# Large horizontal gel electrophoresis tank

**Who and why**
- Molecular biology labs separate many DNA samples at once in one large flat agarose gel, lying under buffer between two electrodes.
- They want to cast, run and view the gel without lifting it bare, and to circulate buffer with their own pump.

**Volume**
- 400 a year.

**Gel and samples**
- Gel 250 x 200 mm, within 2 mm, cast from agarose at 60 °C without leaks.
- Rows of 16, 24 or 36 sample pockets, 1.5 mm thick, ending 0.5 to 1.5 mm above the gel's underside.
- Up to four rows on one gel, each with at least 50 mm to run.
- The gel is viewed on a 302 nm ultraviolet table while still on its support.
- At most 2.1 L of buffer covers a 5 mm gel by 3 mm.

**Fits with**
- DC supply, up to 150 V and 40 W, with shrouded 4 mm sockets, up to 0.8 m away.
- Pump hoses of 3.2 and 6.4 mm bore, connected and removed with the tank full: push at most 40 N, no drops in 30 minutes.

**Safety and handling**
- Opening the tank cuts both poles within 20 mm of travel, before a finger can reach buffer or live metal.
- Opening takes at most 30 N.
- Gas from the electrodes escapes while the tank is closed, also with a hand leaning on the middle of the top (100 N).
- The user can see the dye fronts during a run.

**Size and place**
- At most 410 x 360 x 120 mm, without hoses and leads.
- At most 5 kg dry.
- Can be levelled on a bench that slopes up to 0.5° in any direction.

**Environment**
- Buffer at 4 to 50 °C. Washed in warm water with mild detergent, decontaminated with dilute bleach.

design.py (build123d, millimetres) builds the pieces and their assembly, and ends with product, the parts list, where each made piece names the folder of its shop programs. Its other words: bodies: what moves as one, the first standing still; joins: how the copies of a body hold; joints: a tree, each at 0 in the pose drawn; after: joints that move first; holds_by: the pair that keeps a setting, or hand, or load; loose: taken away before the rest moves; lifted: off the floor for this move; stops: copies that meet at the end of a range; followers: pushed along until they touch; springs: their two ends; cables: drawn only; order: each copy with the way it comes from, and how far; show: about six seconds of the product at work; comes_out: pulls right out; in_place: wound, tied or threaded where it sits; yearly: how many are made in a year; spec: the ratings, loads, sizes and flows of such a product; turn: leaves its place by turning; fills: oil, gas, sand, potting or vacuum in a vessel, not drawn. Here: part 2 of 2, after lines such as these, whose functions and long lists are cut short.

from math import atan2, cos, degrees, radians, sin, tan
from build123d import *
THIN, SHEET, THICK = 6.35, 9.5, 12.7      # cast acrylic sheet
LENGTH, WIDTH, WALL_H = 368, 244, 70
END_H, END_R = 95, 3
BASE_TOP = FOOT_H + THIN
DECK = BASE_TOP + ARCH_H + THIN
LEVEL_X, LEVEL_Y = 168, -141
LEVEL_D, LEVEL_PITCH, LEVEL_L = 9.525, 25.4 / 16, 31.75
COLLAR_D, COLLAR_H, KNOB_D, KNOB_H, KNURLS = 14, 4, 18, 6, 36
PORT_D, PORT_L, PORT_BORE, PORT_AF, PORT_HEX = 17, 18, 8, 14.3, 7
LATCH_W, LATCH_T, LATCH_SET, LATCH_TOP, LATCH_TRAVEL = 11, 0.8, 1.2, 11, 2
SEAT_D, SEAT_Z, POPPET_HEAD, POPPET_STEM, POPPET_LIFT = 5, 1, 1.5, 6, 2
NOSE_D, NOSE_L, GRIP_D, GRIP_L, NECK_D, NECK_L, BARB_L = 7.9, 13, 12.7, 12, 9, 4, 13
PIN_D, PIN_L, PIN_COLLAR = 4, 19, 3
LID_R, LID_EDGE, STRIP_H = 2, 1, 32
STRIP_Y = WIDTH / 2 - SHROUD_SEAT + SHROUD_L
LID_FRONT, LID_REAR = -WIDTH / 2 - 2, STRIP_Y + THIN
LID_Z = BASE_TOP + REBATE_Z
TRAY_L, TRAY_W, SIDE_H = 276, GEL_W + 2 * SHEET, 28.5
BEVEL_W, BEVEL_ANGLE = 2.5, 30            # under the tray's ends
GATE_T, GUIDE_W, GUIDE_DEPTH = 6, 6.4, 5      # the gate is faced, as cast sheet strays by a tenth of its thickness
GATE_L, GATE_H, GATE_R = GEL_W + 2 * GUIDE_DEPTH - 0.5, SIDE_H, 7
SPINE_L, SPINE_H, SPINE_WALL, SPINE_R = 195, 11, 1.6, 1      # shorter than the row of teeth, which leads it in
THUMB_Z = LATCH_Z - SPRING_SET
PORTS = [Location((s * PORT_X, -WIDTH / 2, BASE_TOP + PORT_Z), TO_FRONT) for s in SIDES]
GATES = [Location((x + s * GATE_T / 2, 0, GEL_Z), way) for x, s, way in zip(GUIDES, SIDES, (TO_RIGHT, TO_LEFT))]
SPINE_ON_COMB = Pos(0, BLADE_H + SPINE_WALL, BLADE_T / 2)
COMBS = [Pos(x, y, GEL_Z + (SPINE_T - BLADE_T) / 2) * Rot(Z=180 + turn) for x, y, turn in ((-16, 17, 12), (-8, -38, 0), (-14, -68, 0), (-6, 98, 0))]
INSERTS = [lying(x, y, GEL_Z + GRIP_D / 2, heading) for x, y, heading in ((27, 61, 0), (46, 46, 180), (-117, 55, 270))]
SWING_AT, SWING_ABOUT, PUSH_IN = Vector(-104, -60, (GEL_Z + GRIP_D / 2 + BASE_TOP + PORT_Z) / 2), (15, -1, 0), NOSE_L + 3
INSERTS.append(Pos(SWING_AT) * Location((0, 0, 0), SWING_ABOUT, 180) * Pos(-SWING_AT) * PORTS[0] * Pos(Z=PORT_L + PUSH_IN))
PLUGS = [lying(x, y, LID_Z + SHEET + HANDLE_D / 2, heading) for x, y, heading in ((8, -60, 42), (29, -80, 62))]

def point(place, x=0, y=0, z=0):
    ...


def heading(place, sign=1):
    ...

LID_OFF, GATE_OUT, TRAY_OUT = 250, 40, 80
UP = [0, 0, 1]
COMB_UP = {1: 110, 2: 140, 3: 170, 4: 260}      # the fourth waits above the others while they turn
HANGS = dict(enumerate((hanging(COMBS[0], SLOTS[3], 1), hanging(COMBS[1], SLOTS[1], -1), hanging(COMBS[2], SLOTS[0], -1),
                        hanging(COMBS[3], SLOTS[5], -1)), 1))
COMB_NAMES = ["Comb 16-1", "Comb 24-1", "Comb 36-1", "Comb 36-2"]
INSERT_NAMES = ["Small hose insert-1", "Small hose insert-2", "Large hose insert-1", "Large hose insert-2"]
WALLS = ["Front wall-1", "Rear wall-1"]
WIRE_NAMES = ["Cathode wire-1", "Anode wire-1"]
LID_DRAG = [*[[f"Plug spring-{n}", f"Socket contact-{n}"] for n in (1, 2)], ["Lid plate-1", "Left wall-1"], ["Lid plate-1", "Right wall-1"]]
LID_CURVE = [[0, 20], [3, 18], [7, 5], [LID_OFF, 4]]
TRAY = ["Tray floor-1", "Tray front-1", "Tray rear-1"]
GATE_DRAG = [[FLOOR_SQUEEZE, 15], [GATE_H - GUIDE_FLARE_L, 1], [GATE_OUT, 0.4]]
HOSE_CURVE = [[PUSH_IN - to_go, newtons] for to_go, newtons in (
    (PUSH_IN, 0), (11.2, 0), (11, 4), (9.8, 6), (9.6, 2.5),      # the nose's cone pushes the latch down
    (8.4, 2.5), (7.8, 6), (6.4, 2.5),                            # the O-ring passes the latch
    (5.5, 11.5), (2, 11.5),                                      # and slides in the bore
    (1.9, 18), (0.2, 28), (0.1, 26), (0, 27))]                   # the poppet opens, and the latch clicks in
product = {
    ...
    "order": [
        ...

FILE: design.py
        {"put": ["Plug shroud-1", "Plug shroud-2"], "from": [0, 1, 0], "travel": 20},
        {"put": ["Foot-1"], "from": [0, 0, -1], "travel": 10},
        *[{"put": [f"Banana plug-{n}", f"Plug spring-{n}"], "from": [0, 1, 0], "travel": 30} for n in (1, 2)],
        {"put": ["Nut-1", "Nut-2"], "path": [[0, -10, 0], [0, 0, 50]]},
        {"put": WIRE_NAMES, "in_place": "wound"},      # a quick joint of low-melting solder, with a heat sink on the pin
        {"put": ["Sleeve-1", "Sleeve-2"], "in_place": "threaded"},      # slid on before the wire's end is wound and soldered
        {"put": ["Terminal cover-1", "Terminal cover-2"], "in_place": "poured"},
        # Each coupling comes with its springs and retainer fitted: the steps of its group are its own maker's
        *[step for n in (1, 2) for step in (
            {"group": f"port {n}", "steps": [
                {"put": [f"Port body-{n}", f"Port latch-{n}", f"Port poppet-{n}"]},
                {"put": [f"Latch spring-{n}"], "path": [[0, 0, 2.3], [0, 25, 0]]},      # squeezed, and slid in under the pad
                {"put": [f"Poppet spring-{n}"], "from": [0, 1, 0], "travel": 15},
                {"put": [f"Port retainer-{n}"], "from": [0, 1, 0], "travel": 10}]},
            {"put": [f"@port {n}"], "from": [0, -1, 0], "travel": 45})],
        {"put": ["Levelling screw-1", "Levelling screw-2"], "from": UP, "travel": 40},
        *[{"group": f"gate {n}", "steps": [{"put": [f"Gate-{n}"]}, {"put": [f"Gasket-{n}"], "from": [0, 0, -1], "travel": 35}]} for n in (1, 2)],
        {"group": "tray", "steps": [
            {"put": ["Tray floor-1"]},
            {"put": ["Tray front-1", "Tray rear-1"], "from": UP, "travel": 20},
            *[{"put": [f"@gate {n}"], "from": UP, "travel": GATE_OUT} for n in (1, 2)]]},
        {"put": ["@tray"], "from": UP, "travel": 70},
        *[step for n, (name, place) in enumerate(zip(COMB_NAMES, COMBS), 1) for step in (
            {"group": f"comb {n}", "steps": [{"put": [name]}, {"put": [f"Comb spine-{n}"], "from": list(place.y_axis.direction), "travel": 15}]},
            {"put": [f"@comb {n}"], "from": UP, "travel": 60})],
        *[step for n, (name, place) in enumerate(zip(INSERT_NAMES, INSERTS), 1) for step in (
            {"group": f"insert {n}", "steps": [{"put": [name]}, {"put": [f"O-ring-{n}"], "from": heading(place, -1), "travel": 10}]},
            {"put": [f"@insert {n}"], "from": UP, "travel": 60})],
        {"group": "lid", "steps": [
            {"put": ["Lid plate-1"]},
            {"put": ["Lid strip-1"], "from": [0, 0, -1], "travel": 20},
            {"put": ["Black socket-1", "Socket contact-1"], "from": [0, 1, 0], "travel": 25},
            {"put": ["Red socket-1", "Socket contact-2"], "from": [0, 1, 0], "travel": 25},
            {"put": ["Black plug-1", "Plug pin-1", "Lead spring-1", "Black sheath-1"], "from": UP, "travel": 20},
            {"put": ["Red plug-1", "Plug pin-2", "Lead spring-2", "Red sheath-1"], "from": UP, "travel": 20}]},
        {"put": ["@lid"], "path": [[0, 50, 0], [0, 0, 60]]},
    ],
    "show": [
        {"move": {"lid": LID_OFF}, "seconds": 0.8},
        {"move": {"tray": TRAY_OUT}, "seconds": 0.4},
        {"move": {"gate 1": GATE_OUT, "gate 2": GATE_OUT}, "seconds": 0.4},
        {"move": {"gate 1": 0, "gate 2": 0}, "seconds": 0.4},
        {"move": {"tray": 0}, "seconds": 0.4},
        {"move": {"insert 4.turn": 180}, "seconds": 0.6},
        {"move": {"insert 4.slide": PUSH_IN, **{f"comb {n}.slide": up for n, up in COMB_UP.items()}}, "seconds": 0.6},
        *[step for group in ((1, 2, 3), (4,)) for step in (
            {"move": {f"comb {n}.turn": HANGS[n][1] for n in group}, "seconds": 0.6},
            {"move": {f"comb {n}.slide": HANGS[n][2] for n in group}, "seconds": 0.6})],
        {"move": {"lid": 0}, "seconds": 0.8},
    ],
    "fills": [{"in": "Base-1", "of": "water", "litres": 2.3}],      # buffer, a dilute salt solution
    "spec": {
        "size": [LENGTH, None, BASE_TOP + END_H], "grams": 6600,      # 4.3 kg dry, and the buffer
        "volts": 150, "watts": 40,      # 4.4 V/cm, and up to 270 mA through the buffer
        "mates": [["Banana plug-1", "4 mm plug"], ["Socket contact-1", "4 mm socket"], ["Plug pin-1", "4 mm plug"]],
        "wetted": ["Base-1", *WALLS, "Left wall-1", "Right wall-1", "Riser-1", "Platform-1", "Stud-1", *TRAY, "Gate-1", "Gasket-1", *COMB_NAMES,
                   *WIRE_NAMES, "Sleeve-1", "Terminal cover-1", "Port body-1", "Port poppet-1", "Poppet spring-1", "Port retainer-1",
                   *INSERT_NAMES[1:3], "O-ring-3"],
        "meets": ["water", "bleach"], "range_c": [4, 50],
        "flows": [{"of": "water", "bar": 0.1, "in": point(place, z=PORT_L - 4), "out": point(place, z=1 - SHEET),
                   "open": {f"poppet {n}": POPPET_LIFT}, "shut": {f"poppet {n}": 0}, "bore": 2} for n, place in enumerate(PORTS, 1)],
        "acts": [
            {"act": "slide lid open", "joint": "lid", "from": 0, "to": LID_OFF, "grip": "Lid strip-1", "at": [0, STRIP_Y, LID_Z - STRIP_H + 4],
             "hold": "Front wall-1", "by": LID_DRAG, "curve": LID_CURVE, "source": "worked"},
            {"act": "lift tray", "joint": "tray", "from": 0, "to": TRAY_OUT, "grip": "Tray floor-1", "at": [BEVEL_W - TRAY_L / 2, 0, DECK],
             "hold": "Base-1", "by": [], "curve": [[0, 8], [TRAY_OUT, 8]], "source": "worked"},
            {"act": "press gate in", "joint": "gate 1", "from": GATE_OUT, "to": 0, "grip": "Gate-1", "at": point(GATES[0], y=GATE_H, z=GATE_T / 2),
             "hold": "Tray front-1", "by": [["Gasket-1", name] for name in TRAY], "curve": [*GATE_DRAG[::-1], [0, 25]], "source": "worked"},
            {"act": "turn levelling screw", "joint": "screw 1", "from": 0, "to": 1080, "grip": "Levelling screw-1",
             "at": [-LEVEL_X, LEVEL_Y, LEVEL_L + COLLAR_H + KNOB_H / 2], "hold": "Base-1", "by": [["Levelling screw-1", "Base-1"], "filled tank bearing on the thread and the tip"],
             "curve": [[0, 0], [10, 35], [30, 28], [1080, 28]], "source": "worked"},
            {"act": "lift comb", "joint": "comb 2.slide", "from": 0, "to": 60, "grip": "Comb spine-2", "at": point(COMBS[1] * SPINE_ON_COMB, y=-SPINE_H / 2),
             "hold": "Tray floor-1", "by": [], "curve": [[0, 0.25], [60, 0.25]], "source": "worked"},
            {"act": "pull gate out", "joint": "gate 2", "from": 0, "to": GATE_OUT, "grip": "Gate-2", "at": point(GATES[1], y=GATE_H - 6, z=GATE_T / 2),
             "hold": "Tray front-1", "by": [["Gasket-2", name] for name in TRAY], "curve": [[0, 5], *GATE_DRAG], "source": "worked"},
            {"act": "connect hose", "joint": "insert 4.slide", "from": 0, "to": PUSH_IN, "grip": "Large hose insert-2", "at": point(INSERTS[3], z=GRIP_L / 2),
             "hold": "Front wall-1", "by": [["O-ring-4", "Port body-1"], ["Port latch-1", "Large hose insert-2"], "Latch spring-1", "Poppet spring-1"],
             "curve": HOSE_CURVE, "source": "worked"},
            {"act": "slide lid shut", "joint": "lid", "from": LID_OFF, "to": 0, "grip": "Lid strip-1", "at": [0, LID_REAR, LID_Z - STRIP_H / 2],
             "hold": "Front wall-1", "by": LID_DRAG, "curve": LID_CURVE[::-1], "source": "worked"},
            {"act": "plug lead in", "joint": "sheath 2", "from": 0, "to": PIN_L, "grip": "Red sheath-1", "at": point(PLUGS[1], z=-PIN_L - 1),
             "hold": "Red plug-1", "by": ["bought sheath spring", "socket of the supply"], "curve": [[0, 2], [6, 3], [9, 10], [PIN_L, 12]], "source": "usual values"},
            {"act": "press port latch", "joint": "latch 2", "from": 0, "to": LATCH_TRAVEL, "grip": "Port latch-2", "at": point(PORTS[1], y=LATCH_TOP, z=THUMB_Z),
             "hold": "Front wall-1", "by": ["Latch spring-2"], "curve": [[0, 4.3], [LATCH_TRAVEL, 10]], "source": "worked"},
        ],
    },
}
